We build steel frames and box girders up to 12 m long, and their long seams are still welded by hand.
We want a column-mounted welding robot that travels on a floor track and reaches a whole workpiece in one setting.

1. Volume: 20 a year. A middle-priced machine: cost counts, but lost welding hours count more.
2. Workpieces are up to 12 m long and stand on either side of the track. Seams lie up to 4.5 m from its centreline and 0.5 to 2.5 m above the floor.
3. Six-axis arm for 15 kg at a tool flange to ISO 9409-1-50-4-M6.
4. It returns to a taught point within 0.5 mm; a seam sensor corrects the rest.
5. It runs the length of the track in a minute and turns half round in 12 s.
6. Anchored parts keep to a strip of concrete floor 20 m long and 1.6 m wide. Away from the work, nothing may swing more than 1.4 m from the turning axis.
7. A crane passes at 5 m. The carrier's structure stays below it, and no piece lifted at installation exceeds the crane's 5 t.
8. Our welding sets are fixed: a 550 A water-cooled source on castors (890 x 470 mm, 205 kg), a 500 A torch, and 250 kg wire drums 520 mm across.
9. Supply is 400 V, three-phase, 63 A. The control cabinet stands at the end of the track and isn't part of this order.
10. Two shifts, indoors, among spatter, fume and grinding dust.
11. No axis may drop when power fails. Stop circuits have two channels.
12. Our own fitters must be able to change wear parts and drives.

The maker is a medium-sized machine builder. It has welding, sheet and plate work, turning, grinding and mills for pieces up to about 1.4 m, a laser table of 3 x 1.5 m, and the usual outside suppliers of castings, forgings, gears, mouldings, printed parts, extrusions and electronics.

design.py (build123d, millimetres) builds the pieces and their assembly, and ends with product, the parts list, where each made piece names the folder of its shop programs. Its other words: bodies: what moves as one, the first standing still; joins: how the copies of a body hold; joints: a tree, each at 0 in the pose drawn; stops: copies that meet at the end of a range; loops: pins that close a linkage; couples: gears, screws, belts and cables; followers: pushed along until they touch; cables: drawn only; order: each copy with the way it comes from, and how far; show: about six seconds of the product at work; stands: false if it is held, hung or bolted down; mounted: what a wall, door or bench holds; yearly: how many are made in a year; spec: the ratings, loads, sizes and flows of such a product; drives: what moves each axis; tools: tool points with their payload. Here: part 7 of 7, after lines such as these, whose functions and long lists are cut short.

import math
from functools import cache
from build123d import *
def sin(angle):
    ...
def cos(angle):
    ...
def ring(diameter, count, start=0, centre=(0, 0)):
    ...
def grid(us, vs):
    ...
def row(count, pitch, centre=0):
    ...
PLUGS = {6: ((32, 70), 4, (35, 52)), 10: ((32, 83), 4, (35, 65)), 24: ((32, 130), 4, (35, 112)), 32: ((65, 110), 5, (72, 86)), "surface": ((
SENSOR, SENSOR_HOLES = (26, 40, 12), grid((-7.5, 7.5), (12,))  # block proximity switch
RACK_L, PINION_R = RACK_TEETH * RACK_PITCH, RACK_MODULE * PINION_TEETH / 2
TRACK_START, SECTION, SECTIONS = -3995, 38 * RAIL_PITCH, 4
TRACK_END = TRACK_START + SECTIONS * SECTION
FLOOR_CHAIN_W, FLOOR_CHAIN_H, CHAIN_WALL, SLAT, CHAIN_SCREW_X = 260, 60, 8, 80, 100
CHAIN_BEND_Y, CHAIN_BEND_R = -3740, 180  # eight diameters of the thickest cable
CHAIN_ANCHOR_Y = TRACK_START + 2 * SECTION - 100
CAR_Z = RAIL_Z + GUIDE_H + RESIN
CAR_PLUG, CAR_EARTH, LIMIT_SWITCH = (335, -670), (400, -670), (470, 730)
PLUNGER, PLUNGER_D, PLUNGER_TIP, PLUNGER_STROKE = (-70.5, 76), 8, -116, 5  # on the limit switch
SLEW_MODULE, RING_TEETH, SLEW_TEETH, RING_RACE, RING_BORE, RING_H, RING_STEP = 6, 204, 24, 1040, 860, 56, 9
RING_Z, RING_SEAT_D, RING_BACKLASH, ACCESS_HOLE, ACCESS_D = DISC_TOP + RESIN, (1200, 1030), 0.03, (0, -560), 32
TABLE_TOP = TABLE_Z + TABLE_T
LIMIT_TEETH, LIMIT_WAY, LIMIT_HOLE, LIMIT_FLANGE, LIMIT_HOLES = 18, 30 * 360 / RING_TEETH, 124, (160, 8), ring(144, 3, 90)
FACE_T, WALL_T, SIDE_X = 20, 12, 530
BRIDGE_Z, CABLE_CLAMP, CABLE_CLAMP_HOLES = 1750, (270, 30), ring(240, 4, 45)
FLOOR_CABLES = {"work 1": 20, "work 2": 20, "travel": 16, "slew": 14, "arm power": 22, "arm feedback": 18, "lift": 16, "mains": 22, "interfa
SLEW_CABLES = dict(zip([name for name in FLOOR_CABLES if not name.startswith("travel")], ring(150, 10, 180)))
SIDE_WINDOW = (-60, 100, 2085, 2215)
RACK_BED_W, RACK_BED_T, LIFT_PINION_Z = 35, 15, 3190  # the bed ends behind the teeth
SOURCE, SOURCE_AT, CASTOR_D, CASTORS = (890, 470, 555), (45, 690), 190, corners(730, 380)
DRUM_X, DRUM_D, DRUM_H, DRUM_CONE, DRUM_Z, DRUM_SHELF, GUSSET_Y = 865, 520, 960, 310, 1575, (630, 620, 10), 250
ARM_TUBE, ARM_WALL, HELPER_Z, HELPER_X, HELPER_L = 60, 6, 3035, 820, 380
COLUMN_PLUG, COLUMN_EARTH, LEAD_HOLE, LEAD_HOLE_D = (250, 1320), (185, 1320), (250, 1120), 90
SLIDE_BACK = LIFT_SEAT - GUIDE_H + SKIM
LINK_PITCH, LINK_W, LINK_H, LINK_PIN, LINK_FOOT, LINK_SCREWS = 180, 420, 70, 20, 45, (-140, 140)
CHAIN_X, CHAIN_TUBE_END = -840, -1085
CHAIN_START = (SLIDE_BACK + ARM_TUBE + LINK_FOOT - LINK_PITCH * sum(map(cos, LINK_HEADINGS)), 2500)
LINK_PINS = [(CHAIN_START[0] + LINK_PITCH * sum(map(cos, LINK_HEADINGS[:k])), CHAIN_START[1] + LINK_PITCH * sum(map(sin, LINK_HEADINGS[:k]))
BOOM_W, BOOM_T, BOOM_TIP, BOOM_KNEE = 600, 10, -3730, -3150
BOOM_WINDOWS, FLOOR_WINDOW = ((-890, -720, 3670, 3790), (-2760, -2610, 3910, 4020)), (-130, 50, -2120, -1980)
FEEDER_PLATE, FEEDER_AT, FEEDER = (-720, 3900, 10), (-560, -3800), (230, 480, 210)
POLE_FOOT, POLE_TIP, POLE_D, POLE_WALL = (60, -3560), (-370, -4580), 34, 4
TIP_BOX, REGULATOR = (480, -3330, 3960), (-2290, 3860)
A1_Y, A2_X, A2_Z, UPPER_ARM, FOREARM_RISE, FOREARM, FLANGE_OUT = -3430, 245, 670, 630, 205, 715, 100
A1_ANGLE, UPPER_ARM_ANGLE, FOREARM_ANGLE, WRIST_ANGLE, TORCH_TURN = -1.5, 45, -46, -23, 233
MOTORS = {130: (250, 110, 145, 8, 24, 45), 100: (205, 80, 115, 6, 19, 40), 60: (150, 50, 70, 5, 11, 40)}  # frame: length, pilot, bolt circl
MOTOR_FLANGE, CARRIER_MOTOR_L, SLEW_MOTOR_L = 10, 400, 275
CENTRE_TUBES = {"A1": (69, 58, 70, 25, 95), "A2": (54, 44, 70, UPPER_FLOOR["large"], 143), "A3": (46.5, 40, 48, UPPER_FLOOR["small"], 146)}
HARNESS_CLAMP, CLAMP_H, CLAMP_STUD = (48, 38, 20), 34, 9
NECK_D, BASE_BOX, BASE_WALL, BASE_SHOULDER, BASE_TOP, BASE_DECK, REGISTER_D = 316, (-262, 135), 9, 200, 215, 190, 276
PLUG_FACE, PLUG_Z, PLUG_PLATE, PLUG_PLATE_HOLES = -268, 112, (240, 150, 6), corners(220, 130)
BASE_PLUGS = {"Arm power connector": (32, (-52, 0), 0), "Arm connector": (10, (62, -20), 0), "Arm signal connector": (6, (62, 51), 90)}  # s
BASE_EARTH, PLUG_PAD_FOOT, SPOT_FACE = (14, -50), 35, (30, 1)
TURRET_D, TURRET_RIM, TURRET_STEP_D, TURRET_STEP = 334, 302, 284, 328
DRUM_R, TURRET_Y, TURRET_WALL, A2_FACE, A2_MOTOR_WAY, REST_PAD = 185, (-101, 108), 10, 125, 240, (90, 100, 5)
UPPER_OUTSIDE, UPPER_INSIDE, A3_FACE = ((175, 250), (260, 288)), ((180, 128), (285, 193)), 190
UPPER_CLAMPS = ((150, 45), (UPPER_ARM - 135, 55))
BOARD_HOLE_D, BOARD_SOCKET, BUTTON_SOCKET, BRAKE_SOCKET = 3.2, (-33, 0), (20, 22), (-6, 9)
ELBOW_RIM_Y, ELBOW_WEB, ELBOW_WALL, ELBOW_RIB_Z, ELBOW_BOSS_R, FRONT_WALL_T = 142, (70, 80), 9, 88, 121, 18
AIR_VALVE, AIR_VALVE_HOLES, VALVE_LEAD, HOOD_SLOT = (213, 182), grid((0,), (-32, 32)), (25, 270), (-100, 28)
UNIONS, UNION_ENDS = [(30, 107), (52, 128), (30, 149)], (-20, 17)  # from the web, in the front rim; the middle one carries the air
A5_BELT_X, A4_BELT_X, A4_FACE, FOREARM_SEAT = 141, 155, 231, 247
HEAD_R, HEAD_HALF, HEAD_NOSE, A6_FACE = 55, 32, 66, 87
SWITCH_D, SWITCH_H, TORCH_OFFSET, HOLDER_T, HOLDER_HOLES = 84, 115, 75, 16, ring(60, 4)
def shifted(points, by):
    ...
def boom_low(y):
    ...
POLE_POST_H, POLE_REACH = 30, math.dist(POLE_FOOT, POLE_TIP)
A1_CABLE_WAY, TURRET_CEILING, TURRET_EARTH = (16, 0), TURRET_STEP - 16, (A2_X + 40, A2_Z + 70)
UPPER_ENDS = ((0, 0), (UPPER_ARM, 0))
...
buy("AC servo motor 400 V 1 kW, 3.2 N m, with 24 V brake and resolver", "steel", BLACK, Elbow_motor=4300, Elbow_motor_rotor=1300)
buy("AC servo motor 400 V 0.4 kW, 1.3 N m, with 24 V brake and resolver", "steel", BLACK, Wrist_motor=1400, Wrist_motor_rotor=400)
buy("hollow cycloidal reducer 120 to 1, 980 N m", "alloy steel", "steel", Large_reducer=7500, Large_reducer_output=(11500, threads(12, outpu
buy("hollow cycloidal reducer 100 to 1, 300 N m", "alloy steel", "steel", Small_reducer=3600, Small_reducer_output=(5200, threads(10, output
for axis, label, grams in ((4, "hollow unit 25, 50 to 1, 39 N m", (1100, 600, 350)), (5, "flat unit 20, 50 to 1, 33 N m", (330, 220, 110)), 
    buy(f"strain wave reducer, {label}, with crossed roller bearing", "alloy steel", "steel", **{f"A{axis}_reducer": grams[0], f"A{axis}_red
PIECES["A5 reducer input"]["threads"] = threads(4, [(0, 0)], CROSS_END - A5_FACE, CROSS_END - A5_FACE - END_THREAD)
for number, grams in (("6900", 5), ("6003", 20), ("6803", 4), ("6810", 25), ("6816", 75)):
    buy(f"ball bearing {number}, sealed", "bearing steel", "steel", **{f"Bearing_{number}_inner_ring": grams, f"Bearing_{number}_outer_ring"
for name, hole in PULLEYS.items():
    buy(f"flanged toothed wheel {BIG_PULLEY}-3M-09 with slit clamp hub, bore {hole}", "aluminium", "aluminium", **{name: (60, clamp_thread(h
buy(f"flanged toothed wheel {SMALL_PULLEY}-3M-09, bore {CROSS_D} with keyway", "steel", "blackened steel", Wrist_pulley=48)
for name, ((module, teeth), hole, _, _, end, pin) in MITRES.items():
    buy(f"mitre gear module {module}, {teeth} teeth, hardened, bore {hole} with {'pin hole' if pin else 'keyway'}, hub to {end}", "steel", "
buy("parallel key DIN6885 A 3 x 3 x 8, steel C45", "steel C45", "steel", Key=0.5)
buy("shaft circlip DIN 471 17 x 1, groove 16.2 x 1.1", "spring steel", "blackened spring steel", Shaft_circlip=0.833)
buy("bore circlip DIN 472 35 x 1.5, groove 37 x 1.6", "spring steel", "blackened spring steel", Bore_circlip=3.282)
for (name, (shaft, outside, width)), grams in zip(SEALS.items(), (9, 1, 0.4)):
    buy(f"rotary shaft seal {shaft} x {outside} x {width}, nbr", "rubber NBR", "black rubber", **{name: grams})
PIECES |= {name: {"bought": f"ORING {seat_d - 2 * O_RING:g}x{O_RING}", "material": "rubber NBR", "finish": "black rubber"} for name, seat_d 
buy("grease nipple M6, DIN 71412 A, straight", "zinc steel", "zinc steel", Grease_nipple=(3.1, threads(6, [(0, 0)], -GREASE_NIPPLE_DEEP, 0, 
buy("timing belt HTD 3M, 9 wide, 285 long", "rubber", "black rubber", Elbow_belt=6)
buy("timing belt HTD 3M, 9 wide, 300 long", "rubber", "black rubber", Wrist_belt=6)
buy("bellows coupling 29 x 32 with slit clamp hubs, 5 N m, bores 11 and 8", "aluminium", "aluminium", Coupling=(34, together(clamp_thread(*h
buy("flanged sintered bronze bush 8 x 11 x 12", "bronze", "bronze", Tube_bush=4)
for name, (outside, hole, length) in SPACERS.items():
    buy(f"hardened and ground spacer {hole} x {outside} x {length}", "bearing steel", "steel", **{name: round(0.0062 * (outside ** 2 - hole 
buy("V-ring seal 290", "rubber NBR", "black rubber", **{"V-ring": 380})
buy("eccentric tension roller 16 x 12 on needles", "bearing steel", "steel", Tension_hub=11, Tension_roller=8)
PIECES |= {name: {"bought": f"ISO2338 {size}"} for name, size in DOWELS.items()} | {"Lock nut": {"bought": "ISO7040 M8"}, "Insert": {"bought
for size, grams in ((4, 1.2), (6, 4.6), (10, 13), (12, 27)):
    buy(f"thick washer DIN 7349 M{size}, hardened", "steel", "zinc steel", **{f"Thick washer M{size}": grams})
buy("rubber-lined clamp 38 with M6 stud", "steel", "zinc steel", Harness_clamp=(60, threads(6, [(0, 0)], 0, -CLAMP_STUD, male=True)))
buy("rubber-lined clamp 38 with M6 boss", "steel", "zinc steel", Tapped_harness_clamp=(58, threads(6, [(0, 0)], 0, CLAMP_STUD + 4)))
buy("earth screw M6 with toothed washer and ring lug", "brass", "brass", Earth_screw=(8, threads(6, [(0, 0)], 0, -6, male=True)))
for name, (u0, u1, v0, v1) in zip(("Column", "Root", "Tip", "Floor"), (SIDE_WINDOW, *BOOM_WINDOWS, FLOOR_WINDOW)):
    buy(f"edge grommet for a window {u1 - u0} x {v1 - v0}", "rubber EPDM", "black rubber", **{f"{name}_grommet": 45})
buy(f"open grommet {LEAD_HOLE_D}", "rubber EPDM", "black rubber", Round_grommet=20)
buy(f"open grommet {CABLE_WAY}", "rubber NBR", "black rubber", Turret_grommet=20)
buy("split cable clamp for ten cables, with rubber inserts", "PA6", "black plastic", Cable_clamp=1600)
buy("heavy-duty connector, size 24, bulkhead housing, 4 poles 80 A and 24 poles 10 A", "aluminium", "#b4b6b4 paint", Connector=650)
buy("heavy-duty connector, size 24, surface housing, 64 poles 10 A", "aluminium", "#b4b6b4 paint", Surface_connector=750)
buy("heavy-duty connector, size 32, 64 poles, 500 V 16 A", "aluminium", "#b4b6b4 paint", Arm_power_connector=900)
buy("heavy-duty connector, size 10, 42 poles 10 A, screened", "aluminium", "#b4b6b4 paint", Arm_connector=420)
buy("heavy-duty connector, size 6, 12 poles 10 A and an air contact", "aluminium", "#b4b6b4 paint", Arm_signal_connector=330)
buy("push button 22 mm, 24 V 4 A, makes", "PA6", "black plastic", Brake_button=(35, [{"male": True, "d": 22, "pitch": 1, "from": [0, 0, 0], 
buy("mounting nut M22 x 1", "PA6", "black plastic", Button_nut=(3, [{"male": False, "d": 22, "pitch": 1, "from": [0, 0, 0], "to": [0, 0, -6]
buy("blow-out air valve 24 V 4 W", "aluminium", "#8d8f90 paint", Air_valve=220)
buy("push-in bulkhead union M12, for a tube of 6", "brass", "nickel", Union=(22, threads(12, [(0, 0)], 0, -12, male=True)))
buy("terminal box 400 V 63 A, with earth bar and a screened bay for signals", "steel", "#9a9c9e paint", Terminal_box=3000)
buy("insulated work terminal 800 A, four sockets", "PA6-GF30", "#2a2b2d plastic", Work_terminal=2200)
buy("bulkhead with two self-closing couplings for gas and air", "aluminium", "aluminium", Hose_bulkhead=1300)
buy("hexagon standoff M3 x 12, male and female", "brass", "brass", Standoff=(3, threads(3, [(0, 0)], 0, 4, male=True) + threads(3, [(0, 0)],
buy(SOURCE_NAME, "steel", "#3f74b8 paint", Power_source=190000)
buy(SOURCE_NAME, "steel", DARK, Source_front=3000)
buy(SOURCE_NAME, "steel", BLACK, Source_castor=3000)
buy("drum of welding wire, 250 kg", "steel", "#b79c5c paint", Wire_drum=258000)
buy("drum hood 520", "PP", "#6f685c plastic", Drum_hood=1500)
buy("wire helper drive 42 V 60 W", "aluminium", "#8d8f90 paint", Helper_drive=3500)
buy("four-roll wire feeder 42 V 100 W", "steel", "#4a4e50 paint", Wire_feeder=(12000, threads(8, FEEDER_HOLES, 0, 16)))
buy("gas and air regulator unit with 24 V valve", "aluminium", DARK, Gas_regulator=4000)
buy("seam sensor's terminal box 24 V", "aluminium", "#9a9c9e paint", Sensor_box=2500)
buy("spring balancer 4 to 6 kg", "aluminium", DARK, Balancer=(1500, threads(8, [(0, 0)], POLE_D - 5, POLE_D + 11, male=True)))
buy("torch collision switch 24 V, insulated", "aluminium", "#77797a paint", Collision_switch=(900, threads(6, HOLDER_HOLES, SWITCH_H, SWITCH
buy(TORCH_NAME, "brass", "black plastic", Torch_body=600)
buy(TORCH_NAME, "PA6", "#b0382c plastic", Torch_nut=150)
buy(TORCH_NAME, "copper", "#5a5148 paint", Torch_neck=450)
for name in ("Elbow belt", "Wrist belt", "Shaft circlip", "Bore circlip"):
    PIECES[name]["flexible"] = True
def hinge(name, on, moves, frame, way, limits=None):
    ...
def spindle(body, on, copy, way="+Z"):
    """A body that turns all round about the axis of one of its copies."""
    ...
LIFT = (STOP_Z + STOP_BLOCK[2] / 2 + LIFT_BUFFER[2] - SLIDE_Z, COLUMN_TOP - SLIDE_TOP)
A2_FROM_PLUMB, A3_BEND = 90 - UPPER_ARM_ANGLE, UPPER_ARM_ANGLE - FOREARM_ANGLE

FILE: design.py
# The controller ends every range by the resolvers, and keeps the torch off the arm. Travel, slew and lift have limit switches too; travel, lift and A1 to A3 have stops.
JOINTS = [
    {"name": "travel", "type": "slide", "on": "track", "moves": "carriage", "at": [0, 0, CAR_Z], "axis": [0, 1, 0], "range": list(TRAVEL)},
    hinge("slew", "carriage", "column", Pos(0, 0, RING_Z + RING_H / 2), "+Z", (-180, 180)),
    {"name": "lift", "type": "slide", "on": "column", "moves": "slide", "at": [0, SLIDE_BACK, LIFT_PINION_Z], "axis": [0, 0, 1], "range": list(LIFT)},
    hinge("A1", "slide", "turret", ARM * Pos(0, 0, BASE_TOP + 30), "+Z", (-170 - A1_ANGLE, 170 - A1_ANGLE)),
    hinge("A2", "turret", "upper arm", UPPER * Pos(0, A2_FACE - 30, 0), "+Y", (-90 - A2_FROM_PLUMB, 125 - A2_FROM_PLUMB)),
    hinge("A3", "upper arm", "elbow", ELBOW * Pos(0, A3_FACE - 30, 0), "+Y", (-120 - A3_BEND, 170 - A3_BEND)),
    hinge("A4", "elbow", "forearm", FORE * Pos(A4_FACE, 0, 0), "+X", (-180, 180)),
    hinge("A5", "forearm", "head", WRIST, "+Y", (-135 + WRIST_ANGLE, 135 + WRIST_ANGLE)),
    hinge("A6", "head", "flange", HEAD * Pos(A6_FACE, 0, 0), "+X", (-300, 300)),
    {"name": "plunger", "type": "slide", "on": "carriage", "moves": "plunger", "at": world(placed(limit_switch[1]), *PLUNGER, -95), "axis": [0, 0, 1], "range": [0, PLUNGER_STROKE]},
    spindle("travel pinion", "carriage", travel_gearbox[1]), spindle("slew pinion", "column", slew_gearbox[1]), spindle("lift pinion", "slide", lift_gearbox[1]), spindle("limit pinion", "column", slew_limit[1]),
    *[spindle(BODY_OF[rotor], BODY_OF[case], rotor) for (case, rotor), *_ in (travel_motor, slew_motor, lift_motor, a1_motor, a2_motor, a3_motor, a4_motor, a5_motor)],
    spindle("A6 rotor", "forearm", a6_motor[0][1]), spindle("A4 input", "elbow", a4_wheel[0][0]), spindle("A5 tube", "forearm", tube_shaft[0]),
    spindle("A5 cross shaft", "forearm", a5_cross[3][0][0]), spindle("A5 input", "forearm", a5_input_pulley[0][0]),
    spindle("A6 cross shaft", "forearm", a6_cross[3][0][0]), spindle("A6 middle shaft", "head", a6_middle[3][0][0]), spindle("A6 input", "head", a6_unit[2], "-Z"),
    *[spindle(BODY_OF[roller], "forearm", roller) for _, roller in rollers],
    # a link of the lift chain bends one way only; its stop lugs are left off
    *[hinge(body, on, body, at, "+X", (-45, 45)) | {"limp": True} for on, body, at in zip(["column", *LINK_BODIES], LINK_BODIES, LINK_AT[1:])]]


def geared(follows, drive, ratio, a, b, unit=False):
    return {"follows": follows, "drive": drive, "ratio": ratio, "between": [a, b]} | ({"unit": True} if unit else {})


def belted(follows, drive, a, b, belt):
    return {"follows": follows, "drive": drive, "between": [a[0][0], b[0][0]], "belt": belt}


PER_MM = math.degrees(1 / PINION_R)
COUPLES = [
    geared("travel pinion", "travel", PER_MM, travel_pinion[0][0], travel_racks[1]), geared("travel rotor", "travel pinion", 50, travel_gearbox[2], travel_gearbox[1], True),
    geared("slew pinion", "slew", RING_TEETH / SLEW_TEETH, slew_pinion[0][0], slewing_ring[0]), geared("slew rotor", "slew pinion", -105, slew_gearbox[2], slew_gearbox[1], True),
    geared("limit pinion", "slew", RING_TEETH / LIMIT_TEETH, slew_limit[1], slewing_ring[0]),
    geared("lift pinion", "lift", PER_MM, lift_pinion[0][0], lift_rack[0]), geared("lift rotor", "lift pinion", 160, lift_gearbox[2], lift_gearbox[1], True),
    geared("A1 rotor", "A1", 120, a1_unit[2], a1_unit[1], True), geared("A2 rotor", "A2", 120, a2_unit[2], a2_unit[1], True), geared("A3 rotor", "A3", 100, a3_unit[2], a3_unit[1], True),
    geared("A4 input", "A4", -50, a4_unit[2], a4_unit[1], True), belted("A4 rotor", "A4 input", a4_pinion, a4_wheel, a4_belt[0]),
    geared("A5 input", "A5", -50, a5_unit[2], a5_unit[1], True), belted("A5 cross shaft", "A5 input", a5_cross[3], a5_input_pulley, wrist_belts[0]),
    geared("A5 tube", "A5 cross shaft", 1, tube_mitre[0][0], a5_cross[2][0][0]), belted("A5 rotor", "A5 tube", a5_pinion, a5_wheel, a5_belt[0]),
    geared("A6 input", "A6", -50, a6_unit[2], a6_unit[1], True), geared("A6 middle shaft", "A6 input", -1, a6_middle[2][0][0], a6_mitre[0][0]),
    belted("A6 cross shaft", "A6 middle shaft", a6_cross[3], a6_middle[3], wrist_belts[1]), geared("A6 rotor", "A6 cross shaft", 1, inner_mitre[0][0], a6_cross[2][0][0])]
# At 3,000 rpm: travel 9.5 N m x 50 x 0.9 / 80 mm = 5.3 kN; lift 9.5 x 160 x 0.9 / 80 mm = 17.1 kN at 157 mm/s; slew 6.4 x 105 x 8.5 x 0.85 = 4,850 N m;
# A1 and A2 8 x 120 x 0.85 = 816 N m; A3 3.2 x 100 x 0.85 = 272 N m. A4 to A6 are rated by their reducers; A6 runs its motor to 3,420 rpm.
# The amplifiers limit the peaks. The A6 motor turns with both A4 and A5; only A4 is named
DRIVES = [{"joint": joint, "by": servo[0], "rated": rated, "peak": peak, "speed": speed, "brake": True} | ({"with": other} if other else {}) for joint, servo, rated, peak, speed, other in (
    ("travel", travel_motor, 5000, 12000, 300, None), ("slew", slew_motor, 4500, 9000, 20, None), ("lift", lift_motor, 17000, 26000, 150, None),
    ("A1", a1_motor, 750, 1900, 151, None), ("A2", a2_motor, 800, 1900, 151, None), ("A3", a3_motor, 260, 650, 176, None),
    ("A4", a4_motor, 39, 98, 290, None), ("A5", a5_motor, 33, 73, 270, "A4"), ("A6", a6_motor, 16, 34, 410, "A4"))]


# ---------------------------------------------------------------- order of assembly
def put(names, way="+Z", travel=300, frame=HERE):
    return [{"put": list(names), "from": toward(frame, way), "travel": travel}]


def each(names, way="+Z", travel=300, frame=HERE):
    return [step for name in names for step in put([name], way, travel, frame)]


def along(names, way="+Z", travel=60):
    """Puts copies in along their own axis; those that look the same way go in one step."""
    ways = {}
    for name in names:
        ways.setdefault(tuple(round(v, 4) + 0.0 for v in toward(placed(name), way)), []).append(name)
    return [step for same in ways.values() for step in put(same, way, travel, placed(same[0]))]


def drive(*sets):
    return [step for names in sets for step in along(names, "+Z", int(names[0].rpartition("-")[0].rpartition("x")[2]) + 15)]


def unit(names, way, travel):
    return put(names, way, travel, placed(names[0]))


def group(name, first, *steps):
    return [{"group": name, "steps": [{"put": list(first)}, *[step for some in steps for step in some]]}]


def fit_motor(servo, travel=60):
    return unit(servo[0], "-Z", travel) + [step for washers in servo[2:] for step in along(washers, "+Z", 20)] + drive(servo[1])


def fit_pinion(parts):
    return along(parts[0], "-Z", 60) + along(parts[1], "+Z", 20) + drive(parts[2])


def fit_hub(parts, way="+Z", travel=30):
    return along(parts[0], way, travel) + drive(parts[1])


def fit_pinned(parts):
    return along(parts[0], "-Z", 30) + along(parts[1], "+Z", 20)


def fit_wrist_pulley(parts):
    wheel, key, washer, screw = parts
    return along(key, "+Z", 5) + along(wheel, "+Z", 30) + along(washer, "+Z", 10) + drive(screw)


def fit_output(fixings):
    return along(fixings[1], "+Z", 130) + drive(fixings[2])


def shaft_group(name, housing, rubber_ring, parts):
    shaft, bearings, (gear, key), _, spacers, lip = parts
    return [*group(name + " gear", shaft, along(key, "+Z", 10), along(gear, "+Z", 60)),
            *group(name, housing, along(rubber_ring, "+Z", 25), along(lip, "-Z", 30), unit(bearings[0], "-Z", 15), along(spacers[:1], "+Z", 40), unit(bearings[1], "+Z", 30),
                   put([f"@{name} gear"], "-Z", 60, placed(shaft[0])), along(spacers[1:], "+Z", 25))]


def section(k, *more):
    """A length of track, welded in the works."""
    return group(f"section {k + 1}", sleepers[k], put(troughs[k]), put(ties[k] + joint_ties[k]), along(beams[k], "+X", 300), each(rail_pads[k]), put(rack_ledges[k] + cam_ledges[k]), along(guards[k], "-X", 300), *more)


def wound(belt):
    # an endless belt is laid over its pulleys while one end of each shaft is free
    return [{"put": [belt], "in_place": "wound"}]


def poured(seats):
    return [{"put": [copy], "in_place": "poured"} for copy in seats]


ORDER = [
    *section(0, put(end_stops[:1], "-Y"), put(trough_nose, "-Y"), put(trough_foot, "-Z")), *section(1), *section(2, put(glide_bars[:4])), *section(3, put(glide_bars[4:] + supply_plates), put(end_stops[1:], "+Y")),
    {"put": ["@section 1"]}, *each([f"@section {k + 1}" for k in range(1, SECTIONS)], "+Y"), *along(together(joint_dowels), "-Z"), *drive(joint_screws), *put(anchors), *poured(rail_resin + rack_resin),
    *each(travel_rails), *drive(travel_rail_screws), *each(travel_racks), *drive(travel_rack_screws), *along(travel_rack_dowels), *put(cam_strips), *drive(cam_strip_screws), *put(trip_dogs, "+Z", 30), *drive(dog_screws), *put(lower_run + terminal_box + supplies), *drive(lower_run_screws, terminal_box_screws, supply_screws), *along(track_earth),
    *put(car_blocks[2:], "+Y", TRACK_END - 300), *put(car_blocks[:2], "-Y", -TRACK_START - 300),
    *group("travel drive", travel_gearbox, fit_pinion(travel_pinion), fit_motor(travel_motor)),
    *group("carriage", car_plate, put(car_sides), put(car_back + car_portal), put(rear_deck + front_deck), each(disc_halves), poured(block_resin + gearbox_resin),
           *[unit(pair, "+Z", 30) for pair in zip(car_buffers, buffer_plates)], drive(car_buffer_screws), [{"put": ["@travel drive"], "path": [[0, 0, 115], [0, -800, 0]]}], drive(travel_gearbox_screws), put(car_plug + limit_switch, "+Z", 130), [{"put": car_plug_screws, "path": [[0, 0, 130], [0, -400, 0]]}], drive(limit_switch_screws), along(car_earth)),
    *put(["@carriage"], "+Z", 400), *put(car_block_screws, "+Z", 460), *put(upper_run, "+Z", 150), *drive(upper_run_screws), *poured(disc_resin), *put(slewing_ring), *drive(ring_outer_screws),
    *group("column", turntable, put(face), put(sides), put(diaphragms[:3] + cable_bridge, "+Y", 1000), put(upper_face), put(upper_sides), put(diaphragms[3:], "+Y", 700), put(cap), [step for back in backs for step in along([back], "+Y", 300)], put(top_stop), put(rack_bed + lift_dogs, "-Y"),
           put(mesh_lug + duct), put(shelf_tubes, "+Y"), put(source_shelf), put(drum_shelf + helper_arm, "+X"), put(drum_gussets, "+X"), put(chocks, "+Z", 60), put(chain_pad, "-X"), poured(table_resin + slew_resin + lift_resin)),
    *put(["@column"], "+Z", 400), {"put": ring_inner_screws, "path": [[0, 0, -170], [0, -1600, 0]]}, *put(skirts[:1], "-Y"), *put(skirts[1:], "+Y"), *drive(skirt_fixings),
    *put(access_plug, "+Z", 30), {"put": cable_clamp, "path": [[0, 0, -20], [0, 700, 0]]}, *drive(cable_clamp_screws), *along(door), *drive(door_screws), *unit(slew_limit, "+Z", 100), *drive(slew_limit_screws),
    *put(slew_bed, "+Y", 500), *group("slew box", slew_foot, put(slew_box + mesh_ear), put(slew_lid)), *put(["@slew box"], "+Y", 500), *along(slew_pivot + hold_downs), *drive(slew_foot_screws),
    *group("slew gear", slew_gearbox, fit_pinion(slew_pinion)), *put(["@slew gear"], "+Z", 280), *drive(slew_gearbox_screws), *fit_motor(slew_motor),
    *along(spring_stack), *along(mesh_washer), *drive(mesh_screw), *group("index", index_foot, put(index_post), put(index_gusset, "+X"), put(index_eye)), *put(["@index"], "+Y"), *drive(index_screws),
    *group("chain arm", chain_flange, put(fixed_arm, "-X"), put(fixed_cheek, "-X")), *put(["@chain arm"], "-X"), *drive(chain_flange_screws),
    *[step for k, (stop, buffer) in enumerate(zip(lift_stops, lift_buffers)) for step in group(f"stop {k + 1}", [stop], put([buffer], "+Z", 40)) + put([f"@stop {k + 1}"], "-Y")], *along(top_buffer, "+Z", 40),
    *put(lift_rails + lift_rack, "-Y"), *drive(lift_rail_screws, lift_rack_screws, lift_stop_screws), *along(lift_rack_dowels), *put(slide_blocks[:2], "+Z", 1400), *put(slide_blocks[2:], "+Z", 300),
    *group("slide", slide_plate, put(moving_arm + slide_feet + plug_bracket, "+Y"), put(moving_cheek, "-X"), put(conduit_rod), put(switch_bracket, "-Z"), along(hanger, "+X"), along(lift_switch), drive(lift_switch_screws)),
    *put(["@slide"], "-Y", 300), *drive(slide_block_screws), *group("lift drive", lift_gearbox, fit_pinion(lift_pinion), fit_motor(lift_motor)), *put(["@lift drive"], "-Y", 150), *drive(lift_gearbox_screws),
    *put(slide_covers, "-Y"), *drive(slide_cover_screws), *put(slide_plugs, "-Y"), *drive(slide_plug_screws),
    *group("boom", boom_bottom, put(left_side, "-X"), put(boom_ribs, "+X", 700), put(right_side, "+X"), put(boom_flange, "+Y"), put(boom_lids[:1]), put(arm_pad, "-Z"), put(tip_sides, "-Y", 700), put(boom_lids[1:]), put(boom_cap, "-Y"),
           put(feeder_plate, "-X"), put(feeder_gusset, "-X"), put(tip_shelf, "+X"), put(hose_hooks, "-Z"), put(pole_post), put(pole), poured(boom_resin + arm_resin), put(foot_dowels, "-Z", 60)),
    *put(["@boom"], "-Y", 400), *drive(boom_screws),
    # the wrist, on a bench
    *group("A6 gear", a6_unit, fit_pinned(a6_mitre)), *shaft_group("A5 cross shaft", cartridges[:1], sleeve_rings[0], a5_cross), *shaft_group("A6 cross shaft", cartridges[1:], sleeve_rings[1], a6_cross),
    *shaft_group("A6 middle shaft", trunnion, sleeve_rings[2], a6_middle),
    *group("inner shaft", inner_shaft, fit_pinned(inner_mitre)), *group("carrier", carrier, unit(tube_front_bearing, "+Z", 40), *[along(part, "+Z", 20) for part in (bore_clip, tube_seal, carrier_ring)]),
    *group("wrist shafts", tube_shaft, along(tube_bush, "-Z", 20), along(inner_seal, "-Z", 20), along(shaft_clip, "+Z", 40), put(["@carrier"], "+X", 50, FORE), along(tube_spacer, "+Z", 30), fit_pinned(tube_mitre), put(["@inner shaft"], "+X", 520, FORE)),
    *group("head", head, drive(grease_plugs[1:])),
    *group("wrist", wrist_body, drive(grease_plugs[:1]), put(["@head"], "+X", 130, WRIST), unit(a5_unit, "+Z", 50), drive(a5_case_screws, head_screws), put(["@A6 gear"], "+X", 80, HEAD), drive(a6_case_screws),
           put(["@A6 middle shaft"], "-Y", 70, WRIST), drive(trunnion_screws), unit(trunnion_bearing, "+Z", 40), put(["@A5 cross shaft"], "+Y", 70, WRIST), put(["@A6 cross shaft"], "-Y", 70, WRIST),
           put(["@wrist shafts"], "-X", 60, WRIST), drive(cartridge_screws, carrier_screws), along(grease_nipple, "+Z", 40),
           *[fit_wrist_pulley(wheel) for wheel in (a5_cross[3], a5_input_pulley, a6_cross[3], a6_middle[3])], *map(wound, wrist_belts), *[unit(roller, "+Z", 30) for roller in rollers], drive(roller_screws),
           along(wrist_covers, "+Z", 30), drive(wrist_cover_screws, strap_screws), along(tool_flange), drive(tool_flange_screws), along(tool_dowel, "+Z", 20)),
    # the elbow with the wrist's drives
    *group("A4 gear", bracket, along(motor_plate_dowels, "-Z", 30), unit(a4_unit, "-Z", 60), drive(a4_case_screws), fit_hub(a4_wheel, "-Z")),
    *group("wrist motors", motor_plate, along(elbow_earth), fit_motor(a4_motor), fit_motor(a5_motor), fit_hub(a4_pinion, "-Z"), fit_hub(a5_pinion, "-Z")),

    *group("A6 motor", a6_motor[0], along(coupling, "+Z", 30), drive(coupling_screws[0])),
    *group("hood", hood, along(hood_inserts, "+Z", 15)), *group("hood tray", hood_tray, along(tray_inserts, "+Z", 15)),
    *group("elbow", elbow_housing, along(elbow_clamp, "+Z", 200), along(unions, "+Z", 30), put(a3_unit, "+Y", 130, ELBOW), drive(a3_case_screws), along(a3_fixings[0], "-Z", 30), fit_motor(a3_motor), put(["@A4 gear"], "-Y", 250, ELBOW), along(bracket_washers, "+Z", 120), drive(bracket_screws), put(["@wrist motors"], "-Y", 250, ELBOW), along(motor_plate_washers, "+Z", 120), drive(motor_plate_screws), wound(a4_belt[0]),
           unit(forearm_bearing, "+Z", 30), put(forearm, "+X", 60, FORE), drive(forearm_screws), along(bracket_dowels, "-Z", 30), put(a5_wheel[0], "+Z", 150, ELBOW), wound(a5_belt[0]), put(["@wrist"], "+X", 520, FORE), drive(*[[screw] for screw in wrist_screws], a5_wheel[1]), unit(tube_rear_bearing, "-Z", 30),
           put(spacer, "-X", 40, FORE), put(["@A6 motor"], "-X", 70, FORE), drive(a6_motor[1], coupling_screws[1]), along(hatch + air_valve, "+Z", 90), drive(hatch_screws, air_valve_screws),
           put(["@hood tray"], "-Y", 250, ELBOW), put(["@hood"], "-Y", 250, ELBOW), drive(hood_screws, tray_screws), put(hood_panel, "-Y", 30, ELBOW), drive(panel_screws), along(port_plug, "+Z", 25)),
    *group("elbow cover", elbow_cover, along(buttons), along(button_nuts, "-Z", 40), along(standoffs, "-Z", 20), along(brake_board, "+Z", 40), drive(board_screws)),
    # the arm, upright on its foot
    *group("turret", turret, along(turret_grommet, "+Z", 120), along(turret_earth + turret_clamps[1:], "+Z", 200), [{"put": turret_clamps[:1], "path": [moved(TURRET, 25, 0, 0), moved(TURRET, 0, -200, 0)]}],
           put(a1_unit, "-Z", 170, ARM), drive(a1_case_screws), put(v_ring, "-Z", 80, ARM), fit_motor(a1_motor), put(a2_unit, "+Y", 130, TURRET), drive(a2_case_screws), along(collar_ring), drive(collar_ring_screws), along(a2_fixings[0], "-Z", 30), fit_motor(a2_motor, 130), along(rest_pad), drive(rest_pad_screws),
           along(stop_pin, "-Z"), along(stop_sleeve, "-Z"), drive(target_screw), along(leg_plug, "+Z", 25)),
    *group("upper arm", upper_arm, [{"put": [clamp], "path": [moved(UPPER, 0, -10, 0), moved(UPPER, mouth - x, 0, -z), moved(UPPER, 0, 120, 0)]} for clamp, (x, z), (mouth, _) in zip(upper_clamps, UPPER_CLAMPS, UPPER_ENDS)], drive(upper_clamp_screws), along(upper_earth, "+Z", 100)),
    *group("arm", arm_base, along(cam_ring), drive(cam_ring_screws), along(a1_stop), drive(a1_stop_screws), along(a1_switch), drive(a1_switch_screws), put(["@turret"], "+Z", 100, ARM), drive(a1_output_screws), along(a1_tube, "-Z", 300), along(base_clamp, "+Z", 220),
           put(["@upper arm"], "+Y", 60, TURRET), fit_output(a2_fixings), put(["@elbow"], "-Y", 60, TURRET), fit_output(a3_fixings), along(a2_tube + a3_tube, "-Z", 280),
           along(shoulder_cover), put(["@elbow cover"], "+Y", 80, TURRET), drive(cover_screws), put(plug_plate, "-X", 40, ARM), drive(plug_plate_screws), along(base_earth), *[along(plug) + drive(fixings) for plug, fixings in base_plugs]),
    *put(["@arm"], "-Z", 100), *drive(foot_screws),
    # chain and welding gear
    *put(lift_chain[:1], "-Y", 100), *drive(lift_chain_screws[0]),
    *[step for link, pins in zip(lift_chain[1:-2], chain_pins) for step in along([link], "+Y", 80) + along(pins, "+Z", 25)],
    *[step for link, pins in zip(lift_chain[-2:], chain_pins[-2:]) for step in [{"put": [link], "path": [[0, 0, -600], [0, -900, 0]]}] + along(pins, "+Z", 25)], *drive(lift_chain_screws[1]),
    *along(column_grommets + boom_grommets + column_earths + slide_earth, "+Z", 25),
    *along(column_plugs + helper + regulator + sensor_box), *drive(column_plug_screws, helper_screws, regulator_screws, sensor_box_screws), *put(feeder), *drive(feeder_screws), *along(pole_collar, "+X", POLE_REACH), *along(pole_plugs), *put(balancer, "-Z", 60), *along(balancer_nut, "+Z", 20),
    {"put": source, "path": [[0, 0, 60], [0, 700, 0]]}, {"put": drum, "path": [[0, 0, 50], [700, 0, 0]]}, {"put": drum_hood, "path": [[0, 0, 40], [700, 0, 0]]},
    *along(switch), *drive(switch_screws), *along(holder_dowel), *along(holder), *drive(holder_screws), *unit(torch, "+Z", 160), *drive(torch_screw)]

# ---------------------------------------------------------------- cables
# The cabinet stands apart and is left out; its cables end in the terminal box at the track's end.
# Rails:  400 V three-phase, 58 A from the mains: the cabinet's rectifier, and through a contactor the power source (39 A, 4 x 10 mm2)
#         560 V link from the rectifier, 40 A: nine servo amplifiers in the cabinet, behind two safety contactors
#         24 V, 20 A from the cabinet's supply: nine brakes (0.5 to 1 A each, one output each, with a varistor), air valve, switches
#         42 V, 6 A from the power source: wire feeder and helper drive, each by a cable of its own; the feeder gives the gas valve its 24 V
# Arc:    up to 550 A through 2 x 95 mm2 (680 A without a break): from the source to the feeder and the torch, and back from the
#         insulated work terminal on the track, into which the fixture's two leads are plugged
# Fuses:  in the cabinet, behind its main switch: 63 A for the mains, 50 A for the power source, 25 A for the rectifier; the 24 V leave it
#         by fused branches of 0.75 mm2: 2 A for each brake, valve and switch, and 4 A for the brake board
# Earth:  every cable has an earth core; track, carriage, column, slide, arm base, turret, upper arm and elbow each have a wired earth screw.
#         The work return is insulated from them, as is the torch, so no welding current crosses a bearing.
# Fluids: a twin hose brings gas and air from the bulkhead on the track to the regulator. Gas goes on through its valve and the feeder to the torch;
#         air through the arm to the valve on the elbow, and from there in the hose pack to the torch. Coolant runs out and back beside the feeder's control cable.
# Drives: travel and lift: 20 A peak, 2.5 mm2, each by a hybrid cable with screened pairs for brake, resolver and thermistor, through the floor chain
#         (lift: on through the slewing ring and the lift chain); slew: 14 A peak, 1.5 mm2, likewise to the left column connector
#         A1 and A2: 16 A peak, 1.5 mm2; A3: 8 A, 1 mm2; A4 to A6: 4 A, 0.75 mm2. Their 18 phases and the brakes of A1 and A4 to A6 take 26 poles of the arm's
#         power connector; resolvers and the chain of thermistors have a screened cable of their own, and take 38 poles of the arm connector
# Brakes: the outputs for A2 and A3 pass the brake board, from which a lead goes to each of the two motors; its Zener diodes let them close in 40 ms
# Inputs: the travel switch by the carriage's connector; the slew's cam switch by the left column connector; the power source's interface (start, wire speed,
#         arc on) by a cable of its own. The signal cable ends at the inner slide connector, and branches there to the lift's switch, to the feeder
#         (collision switch by the hose pack, seam sensor) and to the arm's signal connector (A1 switch, air valve, brake board: 10 poles)
# Zero:   travel, lift, slew and A1 are referenced at their switches, and A2 to A6 set to their marks, each to within a turn of its motor;
#         the resolver's stored angle gives the rest, and the amplifiers count its turns on a battery
# Stop:   stop buttons, door switch, the three limit switches and the collision switch lie in two channels; a trip opens the safety contactors,
#         drops the brakes and cuts the arc. With the drives off, the elbow's buttons lift the A2 and A3 brakes through the brake board.
def via(body, *points, frame=HERE):
    return [(body, (frame * Pos(*p)).position) for p in points]


def tangents(line):
    return [(b - a).normalized() for (_, a), (_, b) in zip(line[:1] + line, line[1:] + line[-1:])]


def cable(d, *runs, finish="black rubber"):
    line = [p for run in runs for p in run]
    return {"d": d, "finish": finish, "through": [[body, [round(v, 1) for v in p], [round(v, 3) for v in way]] for (body, p), way in zip(line, tangents(line))]}


def strands(offsets, *runs):
    """Lines side by side along a line, each at its offset across it."""
    line, side, rows = [p for run in runs for p in run], Vector(1, 0, 0), []
    for (body, p), way in zip(line, tangents(line)):
        side = (side - way * side.dot(way)).normalized()
        rows.append([(body, p + side * u + way.cross(side) * v) for u, v in offsets])
    return [list(strand) for strand in zip(*rows)]

def to_socket(servo, frame, length, from_rear=False):
    """The last stretch along a motor into its socket."""
    case, level = servo[0][0], -0.9 * length + (4 if from_rear else 38)
    return via(BODY_OF[case], *[(0, frame / 2 + 12, level + step) for step in (-35 if from_rear else 60, 0)], frame=placed(case))


def from_supply(k, socket, reach, lane):
    """From a socket of the work terminal or the bulkhead, over the trough's side."""
    x = SUPPLIES[k].position.X + socket
    return via("track", (socket, -reach, 42), (socket, -reach - 70, 52), frame=SUPPLIES[k]) + via("track", ((2 * x + lane) / 3, TRACK_END - 400, 165), (lane, TRACK_END - 600, 160), (lane, TRACK_END - 900, CHAIN_BED + 14))


FLOOR_STARTS = {"work 1": (0, -25, 70), "work 2": (0, 25, 70), "gas and air": (1, -20, 55)}


def from_floor_chain(name):
    """From the track's end along the trough and through the floor chain; most go on in a loose bow up through the slewing ring to the clamp."""
    x, half = floor_lane(name), FLOOR_CHAIN_H / 2
    start = from_supply(*FLOOR_STARTS[name], x) if name in FLOOR_STARTS else via("track", (x, TERMINAL_Y - 225, CHAIN_BED + 12))
    trough = [(x, y, CHAIN_BED + 12) for y in (TRACK_END - 1200, CHAIN_ANCHOR_Y + 600, CHAIN_ANCHOR_Y + 300)]
    lower = [(x, y, CHAIN_BED + half) for y in (CHAIN_ANCHOR_Y, CHAIN_ANCHOR_Y - 300, CHAIN_BEND_Y + 800, CHAIN_BEND_Y + 450)]
    upper = via("carriage", *[(x, *p) for p in UPPER_RUN])
    gliding = [(body, p + Vector(0, way.Z, -way.Y) * half) for (body, p), way in zip(upper, tangents(upper))]
    line = start + via("track", *trough, *lower) + gliding[::-1] + via("carriage", (x, -640, DECK_TOP + 40))
    if name not in SLEW_CABLES:
        return line
    u, v = SLEW_CABLES[name]
    return line + via("carriage", (x, -330, 310 - v / 3), (u, v - 40, 430), (u, v, 640)) + via("column", *[(u, v, BRIDGE_Z + z) for z in (-300, -15, 50)])


def over_bridge(name, x):
    """From the clamp over the bridge's edge, and down behind it."""
    u, v = SLEW_CABLES[name]
    return via("column", ((u + x) / 2, v / 2 + 105, BRIDGE_Z + 190), (x, 225, BRIDGE_Z + 30), (x, 245, 1500))


def through_lift_chain(k):
    """From inside the column, out of its window and along the chain to the loop under the slide."""
    x, y, z = LIFT_LANES[k], sum(SIDE_WINDOW[:2]) / 2 + row(4, 36)[k % 4], sum(SIDE_WINDOW[2:]) / 2 + 25 - 50 * (k < 4)
    inside = via("column", (z - 2340, y, 2000), (-380, y, z - 10), (-SIDE_X, y, z), ((x - SIDE_X) / 2 - 25, y, z - 45), (x, CHAIN_START[0], 2290))
    links = [p for copy in lift_chain for p in via(BODY_OF[copy], (x - CHAIN_X, LINK_PITCH / 2, 0), frame=placed(copy))]
    return inside + links + via("slide", (x, LINK_PINS[-1][0], 3000), (x + 15, -580, 2850 + 14 * k), (x + 45, -720, 2990))


def into_boom(k, lane=None):
    """Through the root window, from a lane of the lift chain or from a slide connector."""
    y, z = shifted(grid(row(3, 50), row(3, 34)), middle(BOOM_WINDOWS[0]))[k]
    rise = (-520, -660, 3540) if lane is None else (LIFT_LANES[lane] / 2 - 210, y + 20, 3380)
    return via("slide", rise, (-450, y + 10, z - 50), (-BOOM_W / 2, y, z), (-190 + 30 * (k % 3), y - 130, z))


def out_of_boom(k):
    (y, z), x = shifted(grid(row(2, 56), row(3, 32)), middle(BOOM_WINDOWS[1]))[k], -120 - 40 * (k % 2)
    return via("slide", (x, -1500, z + 40), (x, -2400, z + 25), (x - 50, y + 90, z), (-BOOM_W / 2, y, z), (-390 - 30 * (k % 2), y - 250, z))


def to_feeder(k):
    x, z = FEEDER_SOCKETS[k]
    return via("slide", *[(x, FEEDER[1] / 2 + out, z) for out in (130, 25)], frame=Pos(*FEEDER_AT, FEEDER_PLATE[1]))


def to_plug(plug, start=160):
    """Into a connector's hood."""
    return via(BODY_OF[plug], (0, 0, start), (0, 0, 108), frame=placed(plug))


def from_gland(plug, way=1):
    """Out of one end of a surface housing."""
    end = PLUGS["surface"][0][1] / 2 + 12
    return via(BODY_OF[plug], (0, way * end, 18), (0, way * (end + 45), 24), frame=placed(plug))


def to_arm(k):
    """Along the boom's floor and out of its window to one of the base's connectors."""
    x = (-5, -50, -90)[k]
    return via("slide", *[(x, y, boom_low(y) + lift) for y, lift in ((-1300, 50), (-2000, 30), (-2480, 50), (-2665, 5))]) + to_plug(base_plugs[k][0][0], 185)


def from_source(k, *points):
    x, (y, z) = SOURCE[0] / 2 + 45, grid(row(3, 130), SOURCE_ROWS)[k]
    return via("column", (x, y, z), (x + 60, y, z), frame=SOURCE_ON) + via("column", *points)


def into_column(k, socket):
    """From a socket of the power source, down and in through the column's side."""
    (y, z), start = ring(52, 6, 30, LEAD_HOLE)[k], from_source(socket)
    down = start[-1][1] + Vector(110 + 12 * k, -25, -150)
    return start + via("column", down, (730 + 14 * k, 480 + 22 * k, 1400), (690, y + 50, z + 30), (SIDE_X, y, z), (370, y, z + 40))


def work_side(k, socket, name):
    """A line from the power source that goes down through the slewing ring to the track's end."""
    return cable(FLOOR_CABLES[name], from_floor_chain(name), over_bridge(name, 150 + 35 * k), into_column(k, socket)[::-1])


def torch_side(k, socket, d, lane, feeder_socket):
    """A line from the power source that goes up through the lift chain and the boom to the feeder."""
    behind = via("column", (120 - 35 * k, 245, 1450), (60 - 35 * k, 225, BRIDGE_Z + 30))
    return cable(d, into_column(k, socket), behind, through_lift_chain(lane), into_boom(lane + 1, lane), out_of_boom(lane - 2), to_feeder(feeder_socket))


def to_column_plug(name, way):
    return cable(FLOOR_CABLES[name], from_floor_chain(name), over_bridge(name, 290 * way), via("column", (way * 370, COLUMN_PLUG[0], COLUMN_PLUG[1] + 25), (way * SIDE_X, *COLUMN_PLUG)))


def to_slide(name, lane, *runs):
    return cable(FLOOR_CABLES[name], from_floor_chain(name), through_lift_chain(lane), *runs)


def through(clamp):
    """Straight through a harness clamp."""
    return via(BODY_OF[clamp], *[(x, 0, CLAMP_H) for x in row(2, HARNESS_CLAMP[2] + 4)], frame=placed(clamp))


def through_tube(tube, body):
    """From a centre tube's flange to its far mouth, which lies in the next body."""
    return via(BODY_OF[tube], (0, 0, 0), frame=placed(tube)) + via(body, (0, 0, CENTRE_TUBES[tube[:2]][4] - 5), frame=placed(tube))


LIFT_LANES = row(8, 46, CHAIN_X)
ARM_LEADS = {"A1": 12, "board": 6, "A2": 12, "valve": 6, "A3": 10, "A3 brake": 4, "A4": 8, "A5": 8, "A6": 8, "air": 6, "A2 brake": 4}
IN_BASE = via("slide", (-175, 0, PLUG_Z + 18), frame=ARM) + through(base_clamp[0]) + via("slide", (-30, 0, 152), frame=ARM) + through_tube(a1_tube[0], "turret")
IN_BASE += via("turret", (*A1_CABLE_WAY, TURRET_STEP), (24, -10, 400), frame=TURRET) + through(turret_clamps[0])
IN_TURRET = via("turret", (55, -10, 630), frame=TURRET) + through(turret_clamps[1]) + via("turret", (195, -22, 700), (A2_X - 10, -26, A2_Z + 6), frame=TURRET)
IN_UPPER_ARM = through_tube(a2_tube[0], "turret")[::-1] + via("upper arm", (40, 195, 15), frame=UPPER) + through(upper_clamps[0]) + via("upper arm", (310, 240, 50), frame=UPPER) + through(upper_clamps[1])
INTO_ELBOW = via("upper arm", (UPPER_ARM - 30, 243, 12), frame=UPPER) + through_tube(a3_tube[0], "elbow") + via("elbow", (-14, 40, 5), frame=ELBOW) + through(elbow_clamp[0])
INTO_HOOD = via("elbow", (HOOD_SLOT[0], 31, 42), (*HOOD_SLOT, ELBOW_RIB_Z + 8), frame=ELBOW)
HARNESS, HARNESS_RING = (IN_BASE, IN_TURRET, IN_UPPER_ARM, INTO_ELBOW, INTO_HOOD), dict(zip(ARM_LEADS, ring(26, len(ARM_LEADS))))
ARM_STRANDS = dict(zip(ARM_LEADS, strands(HARNESS_RING.values(), *HARNESS)))
TO_A3_MOTOR = via("elbow", (-102, 28, -8), (-88, 20, -62), frame=ELBOW) + to_socket(a3_motor, 100, MOTORS[100][0])


def strand(name, first, last):
    """A lead's way through some sections of the harness."""
    return ARM_STRANDS[name][sum(map(len, HARNESS[:first])):sum(map(len, HARNESS[:last]))]


def behind_plug(name, at=(0, 0)):
    y, z = shifted([BASE_PLUGS[name][1]], at)[0]
    return via("slide", *[(x, y, PLUG_Z + z) for x in (PLUG_FACE - PLUG_PLATE[2], -235)], frame=ARM)


def arm_lead(name, sections, *runs, **words):
    """A lead from its base connector, as far as some sections of the harness go."""
    u, v = HARNESS_RING[name]
    plug = behind_plug("Arm power connector", (1.6 * u, 1.6 * v)) if ARM_LEADS[name] > 6 else behind_plug("Arm signal connector", (u, v / 2))
    return cable(ARM_LEADS[name], plug, strand(name, 0, sections), *runs, **words)


def from_board(way):
    x, y = BRAKE_SOCKET
    return via("upper arm", (x, way * y, 10), (x - 4, way * y, 24), frame=BOARD_AT)


def to_valve(side, *points):
    """Out of the hood, through the elbow's web and across its front pocket to the air valve."""
    x, z = VALVE_LEAD[0], VALVE_LEAD[1] + 3.5 * side
    way = [(-45, 42, 170), (-5, 42, 255), (x, 56, z), (x, 75, z), (x, 94, z), (70, 118, z - 15)]
    return via("elbow", *[(a - 7 * (side < 0 and k < 2), b, c) for k, (a, b, c) in enumerate(way)], frame=ELBOW) + via("elbow", *points, frame=VALVE_AT)


def earth_lead(screw, start):
    """From a connector or box, given from the screw, to the screw's lug."""
    u, v, z = start
    return cable(5, via(BODY_OF[screw], start, (0.55 * u, 0.55 * v, z + 6), (7 * u / math.hypot(u, v), 7 * v / math.hypot(u, v), 3), frame=placed(screw)), finish=EARTH_WIRE)


def to_lug(screw, side):
    return via(BODY_OF[screw], (28 * side, 0, 22), (7 * side, 0, 3), frame=placed(screw))


AIR_TUBE, EARTH_WIRE = "#2a2b2d plastic", "#8fae2a plastic"
HOSE_HANGER, HOSE_LOW = (-600, -4380, 3200), (-230, -4790, 2420)
TORCH_SOCKET = via("slide", *[(-55, -FEEDER[1] / 2 - out, 62) for out in (45, 90)], frame=Pos(*FEEDER_AT, FEEDER_PLATE[1]))
CABLES = [
    cable(FLOOR_CABLES["travel"], from_floor_chain("travel"), via("carriage", (-160, -480, 370)), to_socket(travel_motor, 130, CARRIER_MOTOR_L)),
    cable(FLOOR_CABLES["travel limit"], from_floor_chain("travel limit"), via("carriage", (170, -630, 400), (280, -655, 450)), to_plug(car_plug[0], 150)),
    cable(8, from_gland(car_plug[0]), via("carriage", (310, -400, 270), (180, 0, 230), (130, 480, 290), (200, 640, 300), (380, 690, 275), (LIMIT_SWITCH[0] - 22, LIMIT_SWITCH[1] + 30, DECK_TOP + 16))),
    to_column_plug("slew", -1), to_column_plug("mains", 1),
    cable(14, to_plug(column_plugs[1], 140)[::-1], via("column", (-660, 400, 1150), (-430, 560, 1030), (-160, 670, 1040)), to_socket(slew_motor, 100, SLEW_MOTOR_L)),
    cable(8, to_plug(column_plugs[1], 135)[::-1], via("column", (-640, 400, 1130), (-450, 490, 960), (0, 480, TABLE_TOP + 90)), via("column", (-110, -20, 50), (-40, 0, 45), frame=SLEW_LIMIT)),  # slew limit switch
    cable(22, from_source(0, (700, 500, 1660), (730, 380, 1400)), to_plug(column_plugs[0])),  # mains
    work_side(0, 1, "work 1"), work_side(1, 2, "work 2"), work_side(2, 3, "interface"),
    torch_side(3, 4, 20, 2, 3), torch_side(4, 5, 20, 3, 7), torch_side(5, 7, 16, 4, 2),  # two welding leads, and the feeder's control and coolant
    cable(14, from_source(9, (720, 600, 2050), (720, 760, 1990)), from_source(11, (700, 830, 2070))[::-1]),  # coolant
    cable(8, from_source(6, (630, 440, 2180), (565, 220, 2600), (560, 70, 2980), (630, 45, 3125), (HELPER_X - 58, 20, 3130))),  # helper drive
    to_slide("arm power", 0, into_boom(0, 0), to_arm(0)),
    to_slide("arm feedback", 1, via("slide", (-720, -790, 3170)), to_plug(slide_plugs[0])), cable(FLOOR_CABLES["arm feedback"], from_gland(slide_plugs[0]), into_boom(1), to_arm(1)),
    to_slide("gas and air", 5, into_boom(6, 5), out_of_boom(4)[:-1], via("slide", (-385, -2690, 3990), (-380, -2520, 3890)), via("slide", (130, 10, 70), (70, 10, 70), frame=REGULATOR_AT)),
    cable(10, from_supply(1, 20, 55, floor_lane("gas and air"))[:4], finish=AIR_TUBE),  # the air branches off the twin hose
    to_slide("lift", 6, via("slide", (-520, -800, 3080), (-300, -870, 2990), (-90, -900, 2860)), to_socket(lift_motor, 130, CARRIER_MOTOR_L)),
    to_slide("signals", 7, via("slide", (-540, -790, 3170)), to_plug(slide_plugs[1])),
    cable(10, from_gland(slide_plugs[1]), into_boom(2), to_arm(2)),  # the arm's signals
    cable(10, from_gland(slide_plugs[1]), into_boom(8), out_of_boom(3), to_feeder(6)),  # collision switch and seam sensor
    cable(5, from_gland(slide_plugs[1], -1), via("slide", (-490, -620, 3050), (-350, -630, 3010), (200, -630, 3010)), via("slide", (20, -60, 8), (0, 0, 6), frame=placed(lift_switch[0]))),
    cable(5, via("slide", (0, 8, SENSOR[2]), (0, 12, 50), frame=placed(a1_switch[0])), via("slide", (-360, 45, 222), (-425, 62, 195), frame=ARM), to_plug(base_plugs[2][0][0], 135)),
    cable(12, via("slide", (55, 95, 60), (130, 110, 65), frame=REGULATOR_AT), via("slide", (-440, -2900, 4040)), to_feeder(1)),  # gas
    cable(6, via("slide", (42, 110, 112), (130, 130, 115), frame=REGULATOR_AT), via("slide", (-490, -2900, 4020)), to_feeder(5)),  # gas valve
    cable(8, via("slide", (55, 55, 35), (120, 30, 30), frame=REGULATOR_AT), via("slide", (-330, -2560, 3760), (-250, -2720, 3680)), to_arm(2)[-2:], finish=AIR_TUBE),
    cable(10, via("slide", (FEEDER_AT[0] + 150, -3860, 4130), (-380, -3700, 4210), (0, -3400, 4200), (380, -3300, 4240), (TIP_BOX[0] - 62, TIP_BOX[1], TIP_BOX[2] + 260))),  # seam sensor
    cable(14, via("column", (DRUM_X, 0, DRUM_Z + DRUM_H + DRUM_CONE - 20), (DRUM_X, 10, 2900), (850, 90, 3030), (HELPER_X, 95, 3120), (HELPER_X, 50, 3150))),  # wire conduit
    cable(14, via("column", *[(HELPER_X, 0, HELPER_Z + ARM_TUBE / 2 + up) for up in (195, 240)], (890, -60, 3420), (940, -230, 3430), (830, -430, 3300)),
          via("slide", (570, -620, 3380), (430, -700, 3850), (310, -800, 4240), (100, -1400, 4205), (-150, -2700, 4190), (-480, -3150, 4230)), to_feeder(0)),
    arm_lead("A1", 1, via("turret", (26, -55, 548), (15, -115, 520), (-25, -130, 450), (-85, -108, 432), frame=TURRET), to_socket(a1_motor, 130, MOTORS[130][0])),
    arm_lead("A2", 1, via("turret", (48, -22, 552), (100, -25, 520), frame=TURRET), to_socket(a2_motor, 130, MOTORS[130][0])),
    # the resolvers' pairs leave the motors' leads behind the power connector, and go on in a sleeve to their own
    cable(14, behind_plug("Arm connector"), via("slide", (-195, 5, PLUG_Z - 27), frame=ARM), behind_plug("Arm power connector", (0, -35))[::-1]),
    arm_lead("board", 3, via("upper arm", (-70, 0, 28), (*BOARD_SOCKET, 10), frame=BOARD_AT)),
    cable(ARM_LEADS["A2 brake"], from_board(-1), via("upper arm", (-70, -12, 30), frame=BOARD_AT), strand("A2 brake", 1, 3)[::-1], via("turret", (80, -25, 535), frame=TURRET), to_socket(a2_motor, 130, MOTORS[130][0])),
    cable(ARM_LEADS["A3 brake"], from_board(1), via("upper arm", (UPPER_ARM - 120, 248, 5), (UPPER_ARM - 185, 245, 22), frame=UPPER), strand("A3 brake", 2, 3)[-2:], strand("A3 brake", 3, 4), TO_A3_MOTOR),
    *[cable(3, via("upper arm", (BUTTON_SOCKET[0], way * BUTTON_SOCKET[1], 10), (12, way * 40, 34), (0, way * 62, 30), (0, way * 62, 15), frame=BOARD_AT)) for way in (-1, 1)],
    arm_lead("valve", 5, to_valve(1, (-50, -25, 54), (-30, -6, 52), (-12, -6, 52))), arm_lead("air", 5, to_valve(-1, (-75, -25, 24), (-52, -13, 20), (-34, -13, 20)), finish=AIR_TUBE),
    cable(6, via("elbow", (-34, 13, 20), (-55, 14, 22), (-68, 34, 32), (-45, 52, 41), frame=VALVE_AT), via("elbow", (0, 0, UNION_ENDS[0] - 20), (0, 0, UNION_ENDS[0]), frame=placed(unions[1])), finish=AIR_TUBE),
    cable(6, via("elbow", (0, 0, UNION_ENDS[1]), (0, 0, UNION_ENDS[1] + 25), frame=placed(unions[1])), via("forearm", (370, 112, -60), (480, 105, -80), (590, 88, -112), frame=FORE), finish=AIR_TUBE),
    earth_lead(track_earth[0], (0, -65, 20)), earth_lead(car_earth[0], (-36, 0, 4)), earth_lead(slide_earth[0], (-15, -49, 4)), earth_lead(base_earth[0], (-27, 0, 4)),
    *[earth_lead(screw, (42, 0, 4)) for screw in column_earths],
    cable(5, via("slide", (PLUG_FACE, *shifted([BASE_EARTH], (0, PLUG_Z))[0]), (-220, 0, PLUG_Z + 25), frame=ARM), IN_BASE, IN_TURRET[:1], via("turret", (150, -30, 755), frame=TURRET), to_lug(turret_earth[0], -1), finish=EARTH_WIRE),
    cable(5, to_lug(turret_earth[0], 1)[::-1], via("turret", (A2_X + 40, -5, A2_Z + 115), (110, 5, 765), (92, 8, 700), frame=TURRET), IN_TURRET[1:], IN_UPPER_ARM, to_lug(upper_earth[0], -1), finish=EARTH_WIRE),
    cable(5, to_lug(upper_earth[0], 1)[::-1], INTO_ELBOW, INTO_HOOD, via("elbow", (-75, -15, 135), (-60, -52, 158), (40, -52, 160), frame=ELBOW), to_lug(elbow_earth[0], -1), finish=EARTH_WIRE),
    arm_lead("A3", 4, TO_A3_MOTOR),
    arm_lead("A4", 5, via("elbow", (-85, -10, 140), (-80, -62, 200), frame=ELBOW), to_socket(a4_motor, 60, MOTORS[60][0], True)),
    arm_lead("A5", 5, via("elbow", (-72, -5, 125), frame=ELBOW), to_socket(a5_motor, 60, MOTORS[60][0], True)),
    arm_lead("A6", 5, via("elbow", (-110, 25, 160), (-135, 8, 220), frame=ELBOW), to_socket(a6_motor, 60, MOTORS[60][0], True)),
    # the torch's hose pack hangs in a loop; its upper half is wrapped in leather
    cable(46, TORCH_SOCKET, via("slide", (-590, -4230, 3700), HOSE_HANGER), via("turret", (-600, -4530, 2930)), via("upper arm", (-330, -4760, 2640)), via("elbow", HOSE_LOW), finish="#5d584e leather"),
    cable(36, via("elbow", (HOSE_LOW[0] - 20, HOSE_LOW[1] - 10, HOSE_LOW[2] + 40), (-270, -4690, 2420), (-310, -4560, 2700)), via("forearm", (-190, -4560, 2960), (-40, -4610, 3050)), via("flange", (62, -4685, 3085)), via("flange", (0, 0, -135), (0, 0, -110), frame=TORCH)),
    cable(5, via("flange", (SWITCH_D / 2 * cos(40), SWITCH_D / 2 * sin(40), 60), (55, 42, 45), (TORCH_OFFSET, 17, 15), frame=FLANGE)),
    cable(2, via("slide", (*POLE_TIP, POLE_Z - POLE_D / 2 - 205), HOSE_HANGER), finish="steel")]

product = {
    "name": "Column-mounted track welding robot",
    "yearly": 20,
    "pieces": PIECES,
    "bodies": {body: [copy for copy, on in BODY_OF.items() if on == body] for body in dict.fromkeys(BODY_OF.values())},
    "joins": JOINS,
    "joints": JOINTS,
    "loops": [{"between": [LINK_BODIES[-1], "slide"], "at": world(LINK_AT[-1], 0, 0, 0), "axis": [1, 0, 0]}],
    "stops": [{"joint": "travel", "at": TRAVEL[0], "between": [car_buffers[0], end_stops[0]]}, {"joint": "travel", "at": TRAVEL[1], "between": [car_buffers[1], end_stops[1]]},
              {"joint": "lift", "at": LIFT[0], "between": [slide_plate[0], lift_buffers[0]]}, {"joint": "lift", "at": LIFT[1], "between": [slide_plate[0], top_buffer[0]]}],
    "couples": COUPLES,
    "followers": [{"joint": "plunger", "between": [limit_switch[1], *trip_dogs], "toward": -1}],
    "drives": DRIVES,
    "tools": [{"on": tool_flange[0], "at": world(FLANGE, 0, 0, 0), "payload_kg": 15}],
    "cables": CABLES,
    "order": ORDER,
    # it is anchored to the floor, and works behind barriers with a safety door, which are left out
    "stands": False,
    "mounted": together(sleepers) + anchors,
    "show": [{"move": {"slew": 50, "A1": -30, "A2": -50, "A3": -45, "A4": 30, "A5": -60, "A6": 90}, "seconds": 1.6},
             {"move": {"lift": -350, "A2": -60, "A3": -85, "A4": 0, "A5": -90, "A6": -220}, "seconds": 1},
             {"move": {"travel": 1200, "A1": 20, "A4": -25}, "seconds": 2, "steady": True},
             {"move": {joint: 0 for joint in ("travel", "slew", "lift", "A1", "A2", "A3", "A4", "A5", "A6")}, "seconds": 1.6}],
    "spec": {"grams": 9200000, "volts": 400, "watts": 40000, "mates": [[tool_flange[0], "PCD 50"]]},
}
